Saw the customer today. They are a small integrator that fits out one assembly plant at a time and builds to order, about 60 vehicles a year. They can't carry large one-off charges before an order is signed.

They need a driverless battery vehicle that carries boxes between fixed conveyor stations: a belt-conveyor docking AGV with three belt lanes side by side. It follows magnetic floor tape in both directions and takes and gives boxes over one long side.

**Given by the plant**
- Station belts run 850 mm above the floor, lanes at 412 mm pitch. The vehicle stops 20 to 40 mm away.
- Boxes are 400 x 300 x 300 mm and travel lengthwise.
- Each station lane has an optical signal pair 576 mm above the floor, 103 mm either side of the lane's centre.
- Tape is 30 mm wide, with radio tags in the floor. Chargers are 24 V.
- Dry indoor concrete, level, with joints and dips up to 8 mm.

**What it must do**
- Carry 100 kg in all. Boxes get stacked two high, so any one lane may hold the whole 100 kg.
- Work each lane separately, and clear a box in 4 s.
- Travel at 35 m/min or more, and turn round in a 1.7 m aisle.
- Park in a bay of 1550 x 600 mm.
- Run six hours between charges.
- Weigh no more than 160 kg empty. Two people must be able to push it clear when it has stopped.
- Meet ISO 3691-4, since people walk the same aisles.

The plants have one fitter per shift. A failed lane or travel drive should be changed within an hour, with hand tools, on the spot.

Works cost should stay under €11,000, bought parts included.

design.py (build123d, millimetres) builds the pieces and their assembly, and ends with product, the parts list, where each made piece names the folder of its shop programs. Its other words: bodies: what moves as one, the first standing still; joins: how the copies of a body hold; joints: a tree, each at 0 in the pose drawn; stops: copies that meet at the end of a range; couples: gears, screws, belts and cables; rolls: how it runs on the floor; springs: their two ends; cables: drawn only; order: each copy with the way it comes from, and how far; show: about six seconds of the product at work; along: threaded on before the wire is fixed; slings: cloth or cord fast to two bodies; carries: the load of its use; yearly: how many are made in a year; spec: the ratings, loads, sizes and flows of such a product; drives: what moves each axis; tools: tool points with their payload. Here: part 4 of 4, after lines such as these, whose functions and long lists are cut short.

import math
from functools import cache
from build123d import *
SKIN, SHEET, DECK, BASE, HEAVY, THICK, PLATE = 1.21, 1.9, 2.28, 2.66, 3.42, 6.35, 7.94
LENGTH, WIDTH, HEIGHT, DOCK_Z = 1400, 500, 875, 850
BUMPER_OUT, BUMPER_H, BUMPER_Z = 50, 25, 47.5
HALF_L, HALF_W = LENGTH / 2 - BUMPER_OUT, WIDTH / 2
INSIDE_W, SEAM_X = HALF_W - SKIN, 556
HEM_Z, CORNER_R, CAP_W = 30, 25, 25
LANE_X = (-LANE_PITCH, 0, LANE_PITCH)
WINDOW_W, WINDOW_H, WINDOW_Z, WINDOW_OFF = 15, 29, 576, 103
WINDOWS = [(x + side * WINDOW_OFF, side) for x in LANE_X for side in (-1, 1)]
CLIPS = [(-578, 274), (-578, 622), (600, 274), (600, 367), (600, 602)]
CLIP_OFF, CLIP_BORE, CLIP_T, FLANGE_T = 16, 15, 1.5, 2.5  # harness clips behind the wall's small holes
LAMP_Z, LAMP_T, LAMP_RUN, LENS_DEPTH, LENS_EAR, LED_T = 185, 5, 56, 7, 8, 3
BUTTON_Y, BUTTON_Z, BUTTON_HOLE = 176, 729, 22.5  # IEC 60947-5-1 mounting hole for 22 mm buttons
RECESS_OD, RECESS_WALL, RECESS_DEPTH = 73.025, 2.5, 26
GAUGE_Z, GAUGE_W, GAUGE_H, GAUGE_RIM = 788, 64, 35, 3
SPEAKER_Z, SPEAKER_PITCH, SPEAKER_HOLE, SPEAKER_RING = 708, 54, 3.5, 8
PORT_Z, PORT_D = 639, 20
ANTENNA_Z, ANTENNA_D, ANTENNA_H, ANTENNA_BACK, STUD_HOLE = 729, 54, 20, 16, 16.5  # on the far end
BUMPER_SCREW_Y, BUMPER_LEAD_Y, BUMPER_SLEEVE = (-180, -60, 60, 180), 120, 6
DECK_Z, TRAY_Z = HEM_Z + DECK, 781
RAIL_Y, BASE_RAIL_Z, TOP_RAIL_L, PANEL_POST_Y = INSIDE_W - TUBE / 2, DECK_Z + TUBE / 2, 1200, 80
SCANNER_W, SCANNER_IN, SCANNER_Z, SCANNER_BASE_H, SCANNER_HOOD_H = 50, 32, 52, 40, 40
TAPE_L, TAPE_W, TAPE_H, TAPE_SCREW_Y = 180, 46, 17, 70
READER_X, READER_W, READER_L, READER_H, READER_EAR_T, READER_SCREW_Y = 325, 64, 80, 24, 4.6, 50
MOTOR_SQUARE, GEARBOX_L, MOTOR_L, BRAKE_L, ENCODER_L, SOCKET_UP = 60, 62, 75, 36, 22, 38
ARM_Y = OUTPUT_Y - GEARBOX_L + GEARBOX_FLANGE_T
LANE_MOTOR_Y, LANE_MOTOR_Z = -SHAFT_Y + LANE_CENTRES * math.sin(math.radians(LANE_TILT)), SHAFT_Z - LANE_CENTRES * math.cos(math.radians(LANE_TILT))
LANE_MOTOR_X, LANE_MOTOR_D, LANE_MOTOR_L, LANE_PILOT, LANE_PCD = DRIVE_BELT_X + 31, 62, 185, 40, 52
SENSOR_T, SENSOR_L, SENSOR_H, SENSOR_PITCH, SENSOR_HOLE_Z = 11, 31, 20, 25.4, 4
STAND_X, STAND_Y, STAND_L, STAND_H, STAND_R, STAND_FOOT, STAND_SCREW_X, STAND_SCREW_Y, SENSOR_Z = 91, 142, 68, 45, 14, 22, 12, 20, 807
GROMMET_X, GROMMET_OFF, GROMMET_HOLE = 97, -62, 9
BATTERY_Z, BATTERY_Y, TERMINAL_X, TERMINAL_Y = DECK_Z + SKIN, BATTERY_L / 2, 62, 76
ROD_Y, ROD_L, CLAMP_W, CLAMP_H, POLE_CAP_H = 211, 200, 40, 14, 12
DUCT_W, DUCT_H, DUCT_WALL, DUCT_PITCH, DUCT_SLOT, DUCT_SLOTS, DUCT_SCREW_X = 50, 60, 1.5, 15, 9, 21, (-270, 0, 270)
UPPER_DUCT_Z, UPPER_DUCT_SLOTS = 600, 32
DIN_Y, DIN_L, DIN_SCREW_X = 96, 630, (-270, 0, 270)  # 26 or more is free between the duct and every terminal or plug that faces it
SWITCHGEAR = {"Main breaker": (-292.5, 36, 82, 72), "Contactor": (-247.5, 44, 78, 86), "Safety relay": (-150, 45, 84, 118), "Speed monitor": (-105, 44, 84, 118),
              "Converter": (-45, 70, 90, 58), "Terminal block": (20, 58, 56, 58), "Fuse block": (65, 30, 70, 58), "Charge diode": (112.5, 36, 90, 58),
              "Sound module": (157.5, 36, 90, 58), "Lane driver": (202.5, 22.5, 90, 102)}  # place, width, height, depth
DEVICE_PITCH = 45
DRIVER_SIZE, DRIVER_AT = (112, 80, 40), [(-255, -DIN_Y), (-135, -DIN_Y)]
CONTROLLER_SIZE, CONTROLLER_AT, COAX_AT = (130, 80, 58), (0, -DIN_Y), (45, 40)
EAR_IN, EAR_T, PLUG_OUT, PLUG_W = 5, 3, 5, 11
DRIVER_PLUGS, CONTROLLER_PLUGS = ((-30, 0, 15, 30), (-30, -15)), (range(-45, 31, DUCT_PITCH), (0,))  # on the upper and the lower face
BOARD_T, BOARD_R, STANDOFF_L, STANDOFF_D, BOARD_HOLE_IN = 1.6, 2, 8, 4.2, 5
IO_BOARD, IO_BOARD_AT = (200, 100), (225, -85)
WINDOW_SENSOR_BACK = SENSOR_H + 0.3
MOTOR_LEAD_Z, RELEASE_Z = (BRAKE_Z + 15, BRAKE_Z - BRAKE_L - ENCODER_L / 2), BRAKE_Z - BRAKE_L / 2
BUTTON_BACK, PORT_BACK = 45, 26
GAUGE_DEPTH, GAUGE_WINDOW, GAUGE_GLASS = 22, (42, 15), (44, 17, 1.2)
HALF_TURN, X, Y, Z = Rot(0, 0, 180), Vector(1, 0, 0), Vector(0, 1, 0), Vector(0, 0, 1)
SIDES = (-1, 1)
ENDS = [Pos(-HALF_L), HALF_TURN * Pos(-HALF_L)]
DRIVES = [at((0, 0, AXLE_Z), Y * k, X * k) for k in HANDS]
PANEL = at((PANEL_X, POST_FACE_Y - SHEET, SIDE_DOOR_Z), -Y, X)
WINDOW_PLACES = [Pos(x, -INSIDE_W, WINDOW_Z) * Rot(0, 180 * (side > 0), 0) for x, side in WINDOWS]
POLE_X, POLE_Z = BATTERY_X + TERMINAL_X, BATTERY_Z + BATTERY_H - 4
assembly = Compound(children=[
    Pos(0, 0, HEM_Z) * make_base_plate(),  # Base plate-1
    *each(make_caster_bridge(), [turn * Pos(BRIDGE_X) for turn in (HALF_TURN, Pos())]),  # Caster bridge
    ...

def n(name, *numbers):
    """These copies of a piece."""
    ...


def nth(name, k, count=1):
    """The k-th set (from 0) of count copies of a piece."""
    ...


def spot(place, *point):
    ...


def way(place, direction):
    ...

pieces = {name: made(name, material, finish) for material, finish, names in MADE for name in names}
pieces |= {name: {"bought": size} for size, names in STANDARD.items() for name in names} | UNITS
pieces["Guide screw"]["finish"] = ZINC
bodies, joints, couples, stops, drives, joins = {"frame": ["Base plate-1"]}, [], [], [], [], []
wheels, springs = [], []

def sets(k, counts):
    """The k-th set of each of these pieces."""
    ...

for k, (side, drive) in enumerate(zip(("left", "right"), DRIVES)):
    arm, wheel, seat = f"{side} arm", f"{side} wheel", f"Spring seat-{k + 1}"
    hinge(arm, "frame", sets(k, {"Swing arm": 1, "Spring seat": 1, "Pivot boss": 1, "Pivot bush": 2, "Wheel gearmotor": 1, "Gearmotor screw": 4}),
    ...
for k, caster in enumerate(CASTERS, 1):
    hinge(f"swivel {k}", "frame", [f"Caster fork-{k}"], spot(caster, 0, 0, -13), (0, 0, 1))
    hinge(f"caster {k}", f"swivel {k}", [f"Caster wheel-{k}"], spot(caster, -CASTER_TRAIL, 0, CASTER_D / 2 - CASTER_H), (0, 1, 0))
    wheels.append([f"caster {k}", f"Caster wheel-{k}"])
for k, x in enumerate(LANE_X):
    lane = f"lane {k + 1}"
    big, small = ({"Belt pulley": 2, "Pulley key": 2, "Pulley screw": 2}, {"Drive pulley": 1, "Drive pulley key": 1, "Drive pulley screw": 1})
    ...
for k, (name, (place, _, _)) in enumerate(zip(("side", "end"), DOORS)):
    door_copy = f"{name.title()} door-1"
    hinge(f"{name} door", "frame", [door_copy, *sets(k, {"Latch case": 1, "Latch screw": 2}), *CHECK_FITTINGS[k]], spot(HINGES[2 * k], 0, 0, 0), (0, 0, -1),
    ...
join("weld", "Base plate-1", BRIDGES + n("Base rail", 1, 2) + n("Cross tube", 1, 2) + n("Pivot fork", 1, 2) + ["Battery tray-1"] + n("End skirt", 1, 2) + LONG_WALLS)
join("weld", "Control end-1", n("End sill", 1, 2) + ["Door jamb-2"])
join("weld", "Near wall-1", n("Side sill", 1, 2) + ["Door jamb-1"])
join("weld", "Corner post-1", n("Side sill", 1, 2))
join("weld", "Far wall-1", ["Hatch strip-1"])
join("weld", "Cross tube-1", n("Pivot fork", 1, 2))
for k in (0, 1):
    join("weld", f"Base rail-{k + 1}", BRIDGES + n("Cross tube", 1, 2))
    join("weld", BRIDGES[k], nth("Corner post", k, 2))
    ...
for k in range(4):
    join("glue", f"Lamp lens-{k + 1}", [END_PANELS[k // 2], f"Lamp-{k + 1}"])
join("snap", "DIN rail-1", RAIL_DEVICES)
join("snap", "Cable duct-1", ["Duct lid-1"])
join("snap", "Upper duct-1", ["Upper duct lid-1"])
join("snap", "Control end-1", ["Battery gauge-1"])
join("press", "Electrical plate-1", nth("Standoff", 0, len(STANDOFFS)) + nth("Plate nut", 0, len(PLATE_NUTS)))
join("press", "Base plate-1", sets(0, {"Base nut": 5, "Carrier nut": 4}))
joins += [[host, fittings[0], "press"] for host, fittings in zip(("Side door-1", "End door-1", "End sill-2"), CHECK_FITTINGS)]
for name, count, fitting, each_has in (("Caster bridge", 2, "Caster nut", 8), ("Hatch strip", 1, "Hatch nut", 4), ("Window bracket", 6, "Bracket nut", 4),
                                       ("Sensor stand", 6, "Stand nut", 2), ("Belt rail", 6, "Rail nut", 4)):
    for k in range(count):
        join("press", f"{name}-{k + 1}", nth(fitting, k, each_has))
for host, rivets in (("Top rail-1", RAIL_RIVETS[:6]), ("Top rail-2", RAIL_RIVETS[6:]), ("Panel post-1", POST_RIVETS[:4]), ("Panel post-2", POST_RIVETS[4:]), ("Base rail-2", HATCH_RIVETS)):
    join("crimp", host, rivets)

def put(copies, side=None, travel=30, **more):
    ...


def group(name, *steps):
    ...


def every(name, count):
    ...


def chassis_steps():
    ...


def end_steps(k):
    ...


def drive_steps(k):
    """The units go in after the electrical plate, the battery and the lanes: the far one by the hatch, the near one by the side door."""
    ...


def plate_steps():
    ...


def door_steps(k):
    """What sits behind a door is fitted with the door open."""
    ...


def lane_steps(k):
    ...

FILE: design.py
order = chassis_steps() + end_steps(0) + end_steps(1)
order += [put(["Charging socket-1"], -X), put("Socket nut-1", X), put("Antenna-1", X), put("Socket nut-2", -X),
          put("Speaker-1", X), put(every("Speaker screw", 4), -X), put(every("Speaker nut", 4), X),
          put(every("Harness clip", 5), Y), put(every("Clip screw", 5), -Y), put(every("Clip nut", 5), Y),
          group("reader", put("Reader carrier-1"), put("Tag reader-1", Z), put(every("Reader screw", 2), -Z), put(every("Reader nut", 2), Z)),
          put("@reader", -Z, 40), put(every("Carrier screw", 4), -Z), put("Static strap-1", -Z), put("Strap screw-1", -Z)]
for k, place in enumerate(WINDOW_PLACES):
    sensor = nth(("Docking emitter", "Docking receiver")[k % 2], k // 2)
    order += [group(f"docking sensor {k + 1}", put(nth("Window bracket", k)), put(nth("Bracket nut", 2 * k, 2), Y, 40), put(nth("Bracket nut", 2 * k + 1, 2), way(place, X)),
                    put(sensor, way(place, -X)), put(nth("Sensor screw", k, 2), way(place, -X))),
              put(f"@docking sensor {k + 1}", path=[(0, 200, 0), (0, 0, 400)]), put(nth("Window screw", k, 2), -Y)]
for k in range(4):
    order += [put(sets(k, {"Caster plate": 1, "Caster fork": 1, "Caster wheel": 1}), -Z, 100)]
    order += [put(n("Caster screw", 4 * k + j, 4 * k + j + 2), path=[(0, 0, -12), (0, aside, 0), (0, 0, -100)]) for j, aside in ((1, -12), (2, 12))]
order += plate_steps()
order += [put(every("Clamp rod", 2), Z), put(n("Clamp nut", 1, 2), Z, 200), put(n("Clamp nut", 3, 4), -Z)]
order += [put(copy, path=[(0, 0, 200), (0, -480, 0)]) for copy in n("Battery", 2, 1)]
order += [put("Battery clamp-1", Z), put(every("Wing nut washer", 2), Z), put(every("Wing nut", 2), Z)]
order += [put(copy, path=[(0, 0, 100), (0, -480, 0)]) for copy in every("Pole terminal", 3)[::-1] + ["Battery fuse-1"]]
order += lane_steps(0) + lane_steps(1) + lane_steps(2) + drive_steps(0) + drive_steps(1) + door_steps(0) + door_steps(1) + [put(["Battery gauge-1", "Gauge display-1"], -X)]
order += [put(every("Middle guide", 2) + every("End guide", 2), Z, 50), put(every("Guide screw", 30), Z), put("Hatch cover-1", Y), put(every("Hatch screw", 8), Y)]
order += [put("Side sign-1", -Y), put("Side sign-2", Y), put("End sign-1", -X), put("End sign-2", X)]

# ---- Cables
# Supply rails
#   Battery 24 V, 40 Ah, two blocks in series -> 50 A fuse on the plus pole -> 40 A main breaker, 6 mm2. Minus goes to the terminal block.
#   Drive 24 V, 40 A: breaker -> contactor 1 -> contactor 2 -> terminal block; 20 A and two 2.5 mm2 wires to each wheel driver, 10 A and two 1.5 mm2 wires to each lane driver.
#     Wheels and lanes never run together.
#   Logic 24 V, 4 A: breaker -> 6 A fuse in the fuse block -> converter -> controller, IO board, safety relay, speed monitor, scanners, brakes, sound module; 0.75 mm2. 5 V is made on the IO board.
#   Charging, 8 A: socket -> 3 x 1.5 mm2 -> charge diode -> 10 A fuse in the fuse block -> battery side of the breaker, so the vehicle charges switched off and the socket is dead.
# Loads and inputs
#   Wheel motors, 10 A, 20 A peak: wheel drivers 1 (left) and 2 (right), one cable for phases (2.5 mm2) and Hall sensors, one for the brake (0.4 A), its lever's switch and the encoder.
#     A lever on each brake, inside the side door, frees a stopped vehicle for pushing; the drivers stay off until both levers are back.
#   Lane motors, 5 A, limited to 7.5 A: their lane drivers, 2 x 1 mm2. The IO board gives each its direction and reads its jam output.
#   Scanners' warning fields, tape sensors, tag reader, wheel drivers (CAN), IO board (RS-485), the safety relay's state, sound module: guidance controller. Speaker: sound module.
#   Radio: the controller's SMA socket -> 50 ohm lead -> antenna, outside the far end.
#   Load sensors, docking emitters and receivers and lamps: IO board, whose inputs stand 24 V. Battery gauge: the converter's input.
# Safety relay, 17 of its 20 inputs: stop buttons, bumpers and scanners with two channels each, both start buttons, both contactors' mirror contacts, the charging plug's pilot
#   Its outputs: the contactors; the wheel drivers' quick stop; their torque inputs; the brakes' supply, which is kept apart from the motors' bus.
#   Emergency stop, latched: a stop button or a bumper drops all four. Only a start button resets it, and only if both mirror contacts show that no contactor has welded.
#   Protective stop, not latched: a scanner drops the quick stop, and 1 s later torque and brakes; the laden stop takes up to 0.72 s, plus 0.2 s of reaction. The contactors stay in, so a lane ends its transfer.
#     The field that tripped stays selected; 2 s after it is clear the vehicle goes on by itself. The charging pilot holds the wheels in the same way.
#   Fields: the speed monitor reads both encoders from the wheel drivers, and switches each scanner's field set by a lead of its own. The trailing end has no stop field.
#     Over 0.3 m/s the field reaches 400 past the leading bumper; laden, the vehicle stops from 40 m/min in 310 to 370. Up to 0.3 m/s it reaches 150, and the stop takes 110.
#     Turning on the spot, both ends have the short field. At standstill both are muted, and the bumpers guard.
#     In the creep of docking, up to 0.05 m/s, the leading field is 400 wide and reaches 50 past the bumper; the stop takes 11.

cables = []
LANE_PLUGS = {"load A": (-15, 34), "load B": (0, 34), "drive": (15, 34), "emitter": (-15, 18), "receiver": (0, 18)}
IO_BOARD_PLUGS = {"supply": (-75, 34), "bus": (-60, 34), **{f"lamp {k + 1}": (15 * k - 60, -42) for k in range(4)},
                  **{f"{name} {k + 1}": (x + k * DEVICE_PITCH - 15, y) for k in range(3) for name, (x, y) in LANE_PLUGS.items()}}


def lay(d, finish, corners, end="frame"):
    """A cable on the frame along straight runs, each corner rounded to a little over three diameters. Its last corner and run lie on the body at its end."""
    points = [Vector(p) for p in corners]
    points = [p for p, q in zip(points, points[1:]) if (q - p).length > 0.01] + points[-1:]
    ways = [(b - a).normalized() for a, b in zip(points, points[1:])]
    through = [(points[0], ways[0])]
    for p, u, v in zip(points[1:], ways, ways[1:]):
        cut = 3.2 * d * math.tan(math.radians(u.get_angle(v) / 2))
        through += [(p - u * cut, u), (p + v * cut, v)] if cut > 0.01 else []
    through += [(points[-1], ways[-1])]
    on = ["frame"] * (len(through) - 2) + [end] * 2
    cables.append({"d": d, "finish": finish, "through": [[body, tuple(round(c, 2) for c in p), tuple(round(c, 4) for c in u)] for body, (p, u) in zip(on, through)]})


def terminal(device, x):
    """A terminal on the face of a device that looks at the duct."""
    if device in SWITCHGEAR:
        return x, DIN_Y - SWITCHGEAR[device][2] / 2, None
    size, (_, y) = {"Driver": (DRIVER_SIZE, DRIVER_AT[0]), "Controller": (CONTROLLER_SIZE, CONTROLLER_AT)}[device]
    return x, y + size[1] / 2 + PLUG_OUT, None


def plug(name):
    """A plug that stands on the IO board."""
    return IO_BOARD_AT[0] + IO_BOARD_PLUGS[name][0], IO_BOARD_AT[1] + IO_BOARD_PLUGS[name][1], STANDOFF_L - SHEET + BOARD_T


def into_duct(end, across, depth):
    x, y, z = end
    return [spot(PANEL, *p) for p in ([(x, y, z)] if z else []) + [(x, y, depth), (x, across, depth)]]


def link(d, finish, start, end, depth, across=0):
    """From one device on the plate to another, through the duct."""
    lay(d, finish, into_duct(start, across, depth) + into_duct(end, across, depth)[::-1])


def feed(d, finish, start, depth, across, riser, route):
    """From a device on the plate, out of the duct's end to the riser at this X, up or down it, across, and then along the route."""
    first = into_duct(start, across, depth)
    (_, y, z), (_, y1, z1) = first[-1], route[0]
    lay(d, finish, first + [(riser, y, z), (riser, y, z1)] + ([] if y1 is None else [(riser, y1, z1)]) + [(p[0], y if p[1] is None else p[1], p[2]) for p in route])


RED, BLUE, DARK, PALE = "red rubber", "blue rubber", "black rubber", "#c4c4bc plastic"
CAP_Z = POLE_Z + POLE_CAP_H
for finish, start, pole_y, depth in ((RED, terminal("Main breaker", -300), -BATTERY_Y - TERMINAL_Y, 52), (DARK, terminal("Terminal block", 0), BATTERY_Y + TERMINAL_Y, 45)):
    feed(6, finish, start, depth, 0, POLE_X, [(POLE_X, pole_y, CAP_Z + 50), (POLE_X, pole_y, CAP_Z)])
lay(6, RED, [(POLE_X, k * (BATTERY_Y - TERMINAL_Y), CAP_Z + up) for k, up in ((-1, 0), (-1, 30), (1, 30), (1, 0))])
for d, finish, start, end, depth, across in (
        (6, RED, ("Main breaker", -285), ("Contactor", -240), 19, 7), (6, RED, ("Contactor", -255), ("Contactor", -210), 26, 7), (6, RED, ("Contactor", -195), ("Terminal block", 15), 26, 7),
        (6, RED, ("Main breaker", -285), ("Fuse block", 60), 12, 7), (6, RED, ("Main breaker", -300), ("Fuse block", 75), 12, 0), (6, DARK, ("Terminal block", 0), ("Fuse block", 75), 19, 7),
        (3, RED, ("Fuse block", 75), ("Charge diode", 105), 25, 14), (3, DARK, ("Fuse block", 75), ("Charge diode", 105), 29, 14), (3, PALE, ("Charge diode", 105), ("Safety relay", -135), 48, 16),
        (5.5, DARK, ("Fuse block", 60), ("Converter", -75), 44, 7), (5.5, BLUE, ("Converter", -45), ("Controller", -45), 39, 0),
        (5.5, BLUE, ("Converter", -60), ("Safety relay", -135), 52, 7), (5.5, BLUE, ("Converter", -30), ("Sound module", 150), 51, 7),
        (3, BLUE, ("Safety relay", -150), ("Contactor", -240), 39, 14), (3, BLUE, ("Safety relay", -150), ("Contactor", -195), 50, 14),
        (3, PALE, ("Contactor", -255), ("Safety relay", -165), 44, 18), (3, PALE, ("Contactor", -210), ("Safety relay", -165), 55, 18),  # the mirror contacts
        (4, PALE, ("Driver", -240), ("Speed monitor", -105), 19, 0), (4, PALE, ("Driver", -120), ("Speed monitor", -120), 23, 0),  # the encoders
        (5.5, BLUE, ("Safety relay", -165), ("Driver", -255), 33, 0), (5.5, BLUE, ("Safety relay", -135), ("Driver", -135), 33, 0),
        (4, PALE, ("Controller", -30), ("Driver", -225), 19, -16), (4, PALE, ("Controller", -30), ("Driver", -105), 24, -16),
        (4, PALE, ("Controller", -15), ("Safety relay", -135), 52, -6), (4, PALE, ("Controller", 0), ("Sound module", 150), 22, 0)):
    link(d, finish, terminal(*start), terminal(*end), depth, across)
link(5.5, BLUE, terminal("Converter", -30), plug("supply"), 33, -6)
link(4, PALE, terminal("Controller", 0), plug("bus"), 39, -6)
for j, finish in enumerate((RED, DARK)):
    for k, (x, _) in enumerate(DRIVER_AT):
        link(3.6, finish, terminal("Terminal block", 30), terminal("Driver", x + DRIVER_PLUGS[0][0]), 29 + 4 * j, -6 - 4 * k)


def to_lane(d, finish, start, depth, k, over, route):
    """For lane k along the plate's duct, up into the upper duct, out of its slot nearest the route's start and across at this height."""
    leave = DUCT_PITCH * max(-UPPER_DUCT_SLOTS, min(UPPER_DUCT_SLOTS, round(route[0][0] / DUCT_PITCH)))
    riser, across = DUCT_PITCH * (UPPER_DUCT_SLOTS + k - 2), 6 * k - 6
    feed(d, finish, start, depth, across, riser, [(leave, None, UPPER_DUCT_Z + across), (leave, None, over), (*route[0][:2], over), *route])


for k, x in enumerate(LANE_X):
    driver = lambda side: terminal("Lane driver", SWITCHGEAR["Lane driver"][0] + k * DEVICE_PITCH + side * DUCT_PITCH / 2)
    for j, finish in enumerate((RED, DARK)):
        link(3, finish, terminal("Terminal block", 45), driver(1), 14 + 4 * j, 12 + 3.5 * k)
    link(4, PALE, plug(f"drive {k + 1}"), driver(-1), 54, 6)
    back = x + LANE_MOTOR_X + LANE_MOTOR_L
    to_lane(6, DARK, driver(1), 28, k, 655, [(back + 30, LANE_MOTOR_Y, LANE_MOTOR_Z), (back, LANE_MOTOR_Y, LANE_MOTOR_Z)])
    for j, y in enumerate((-STAND_Y, STAND_Y)):
        lead_x = x + STAND_X - SENSOR_T / 2
        to_lane(3.5, PALE, plug(f"load {'AB'[j]} {k + 1}"), 36 + 5 * j, k, 660 + 5 * j,
                [(x + GROMMET_X, y + GROMMET_OFF, TRAY_Z + 16), (lead_x, y - 38, SENSOR_Z - 7), (lead_x, y - SENSOR_L / 2, SENSOR_Z + 3)])
    for j, name in enumerate(("emitter", "receiver")):
        window_x, lead_y = WINDOWS[2 * k + j][0], WINDOW_SENSOR_BACK - INSIDE_W
        to_lane(3.5, PALE, plug(f"{name} {k + 1}"), 46 + 5 * j, k, 645, [(window_x, lead_y + 30, WINDOW_Z - 8), (window_x, lead_y, WINDOW_Z - 8)])

for k, drive in enumerate(DRIVES):  # each in an S, which gives the arm its slack, and with a plug on the motor
    for j, (d, lead_z, level) in enumerate(zip((9, 6), MOTOR_LEAD_Z, (184, (160, 198)[k]))):
        start = spot(PANEL, DRIVER_AT[k][0] + DRIVER_PLUGS[1][j], -DIN_Y - DRIVER_SIZE[1] / 2 - PLUG_OUT, 22 + 10 * j)
        end = spot(drive, 0, -SOCKET_UP, ARM_Y + lead_z)
        lay(d, DARK, [start, (*start[:2], level), (*end[:2], level), end], ("left arm", "right arm")[k])
reader = spot(PANEL, CONTROLLER_AT[0], CONTROLLER_AT[1] - CONTROLLER_SIZE[1] / 2 - PLUG_OUT, 48)
lay(4, PALE, [reader, (*reader[:2], 200), (READER_X, reader[1], 200), (READER_X, reader[1], HEM_Z + READER_H)])

# The low leads of the control end run along the far wall, clear of the battery; the high ones come down the clips and along the door side.
for k, end in enumerate(ENDS):
    scanner_back = SCANNER_IN + SCANNER_W / 2
    low = [(4, terminal("Controller", 15), (scanner_back, 4, SCANNER_Z + 18)), (4, terminal("Safety relay", -135), (scanner_back, 12, SCANNER_Z + 10)),
           (4, terminal("Speed monitor", -90), (scanner_back, 20, SCANNER_Z + 18)), (4, terminal("Controller", 30), (SCANNER_IN + TAPE_W / 2, -40, SCANNER_Z - BASE - TAPE_H / 2)),
           (4, terminal("Safety relay", -135), (BUMPER_SLEEVE, BUMPER_LEAD_Y, BUMPER_Z))]
    low += [(3, plug(f"lamp {2 * k + j + 1}"), (LENS_DEPTH + LED_T / 2, side * (HALF_W - LAMP_RUN), LAMP_Z)) for j, side in enumerate(SIDES)]
    for j, (d, start, (u, y, z)) in enumerate(low):
        drop, level = 120 + 8 * j, 140 + 6 * j
        if j < 4:
            local = [(drop, y, level), (drop, y, z), (u, y, z)]
        elif j == 4:
            local = [(drop, 70, level), (drop, 70, z), (70, 70, z), (70, y, z), (u, y, z)]
        else:
            local = [(drop, 0.8 * y, z), (u, 0.8 * y, z), (u, y, z)]
        route = [spot(end, *p) for p in local]
        along = [(route[0][0], RAIL_Y - 4, route[0][2])] if k == 0 else []
        feed(d, DARK, start, 20 + 5 * j + 2 * k + 16 * (j < 4), 8 + 4 * k, (-232, route[0][0])[k], along + route)
    high = [(4, terminal("Safety relay", -150), (RECESS_DEPTH + BUTTON_BACK, BUTTON_Y, BUTTON_Z)), (4, terminal("Safety relay", -165), (BUTTON_BACK, -BUTTON_Y, BUTTON_Z))]
    if k == 0:
        high += [(4, terminal("Converter", -75), (GAUGE_DEPTH, 0, GAUGE_Z)), (4, terminal("Sound module", 165), (SKIN + 28, 0, SPEAKER_Z)),
                 (7, terminal("Charge diode", 120), (PORT_BACK, 0, PORT_Z))]
    else:
        high += [(5, terminal("Controller", COAX_AT[0]), (ANTENNA_BACK, 0, ANTENNA_Z))]
    for j, (d, start, (u, y, z)) in enumerate(high):
        turn, off = math.radians((90, 150, 210, 270, 0)[j]), (CLIP_BORE - d) / 2 - 0.5
        clip = (CLIPS[-k][0] - CLIP_OFF + off * math.cos(turn), CLIP_BORE / 2 + CLIP_T - INSIDE_W + off * math.sin(turn))
        level, over = 160 + 6 * j, (675, 680, 685, 668, 695)[j]
        back, behind = spot(end, u, y, z), spot(end, u + 24, y, z)
        route = [(clip[0], -203, level), (*clip, level + 60), (*clip, 645), (clip[0], -212, over), (*behind[:2], over), behind, back]
        feed(d, DARK, start, 30 + 5 * j, -8 - 4 * k, (-230, 530 + 6 * j)[k], route)

lanes_at = lambda turn: {f"lane {k + 1}": turn for k in range(3)}
product = {
    "name": "Three-lane timing-belt docking AGV",
    "yearly": 60,
    "pieces": pieces,
    "bodies": bodies,
    "joins": joins,
    "joints": joints,
    "stops": stops,
    "springs": springs,
    "couples": couples,
    "slings": [["Check strap-1", "frame", "side door"], ["End check strap-1", "frame", "end door"]],
    "drives": drives,
    "rolls": {"along": [1, 0, 0], "wheels": wheels},
    "tools": [{"on": f"Lane tray-{k + 1}", "at": (x, 0, DOCK_Z), "payload_kg": 100 / 3} for k, x in enumerate(LANE_X)],
    "carries": [{"on": every("Wear strip", 6), "newtons": 981}],  # the load lies on the belts, which slide on these strips
    "cables": cables,
    "order": order,
    "show": [{"move": {"roll": 500}, "seconds": 1.5}, {"move": lanes_at(-900), "seconds": 1.8, "steady": True},
             {"move": {"roll": 0}, "seconds": 1.5}, {"move": lanes_at(0), "seconds": 1.8, "steady": True}],
    "spec": {"size": [LENGTH, WIDTH, HEIGHT], "grams": 130000, "volts": 24},
}
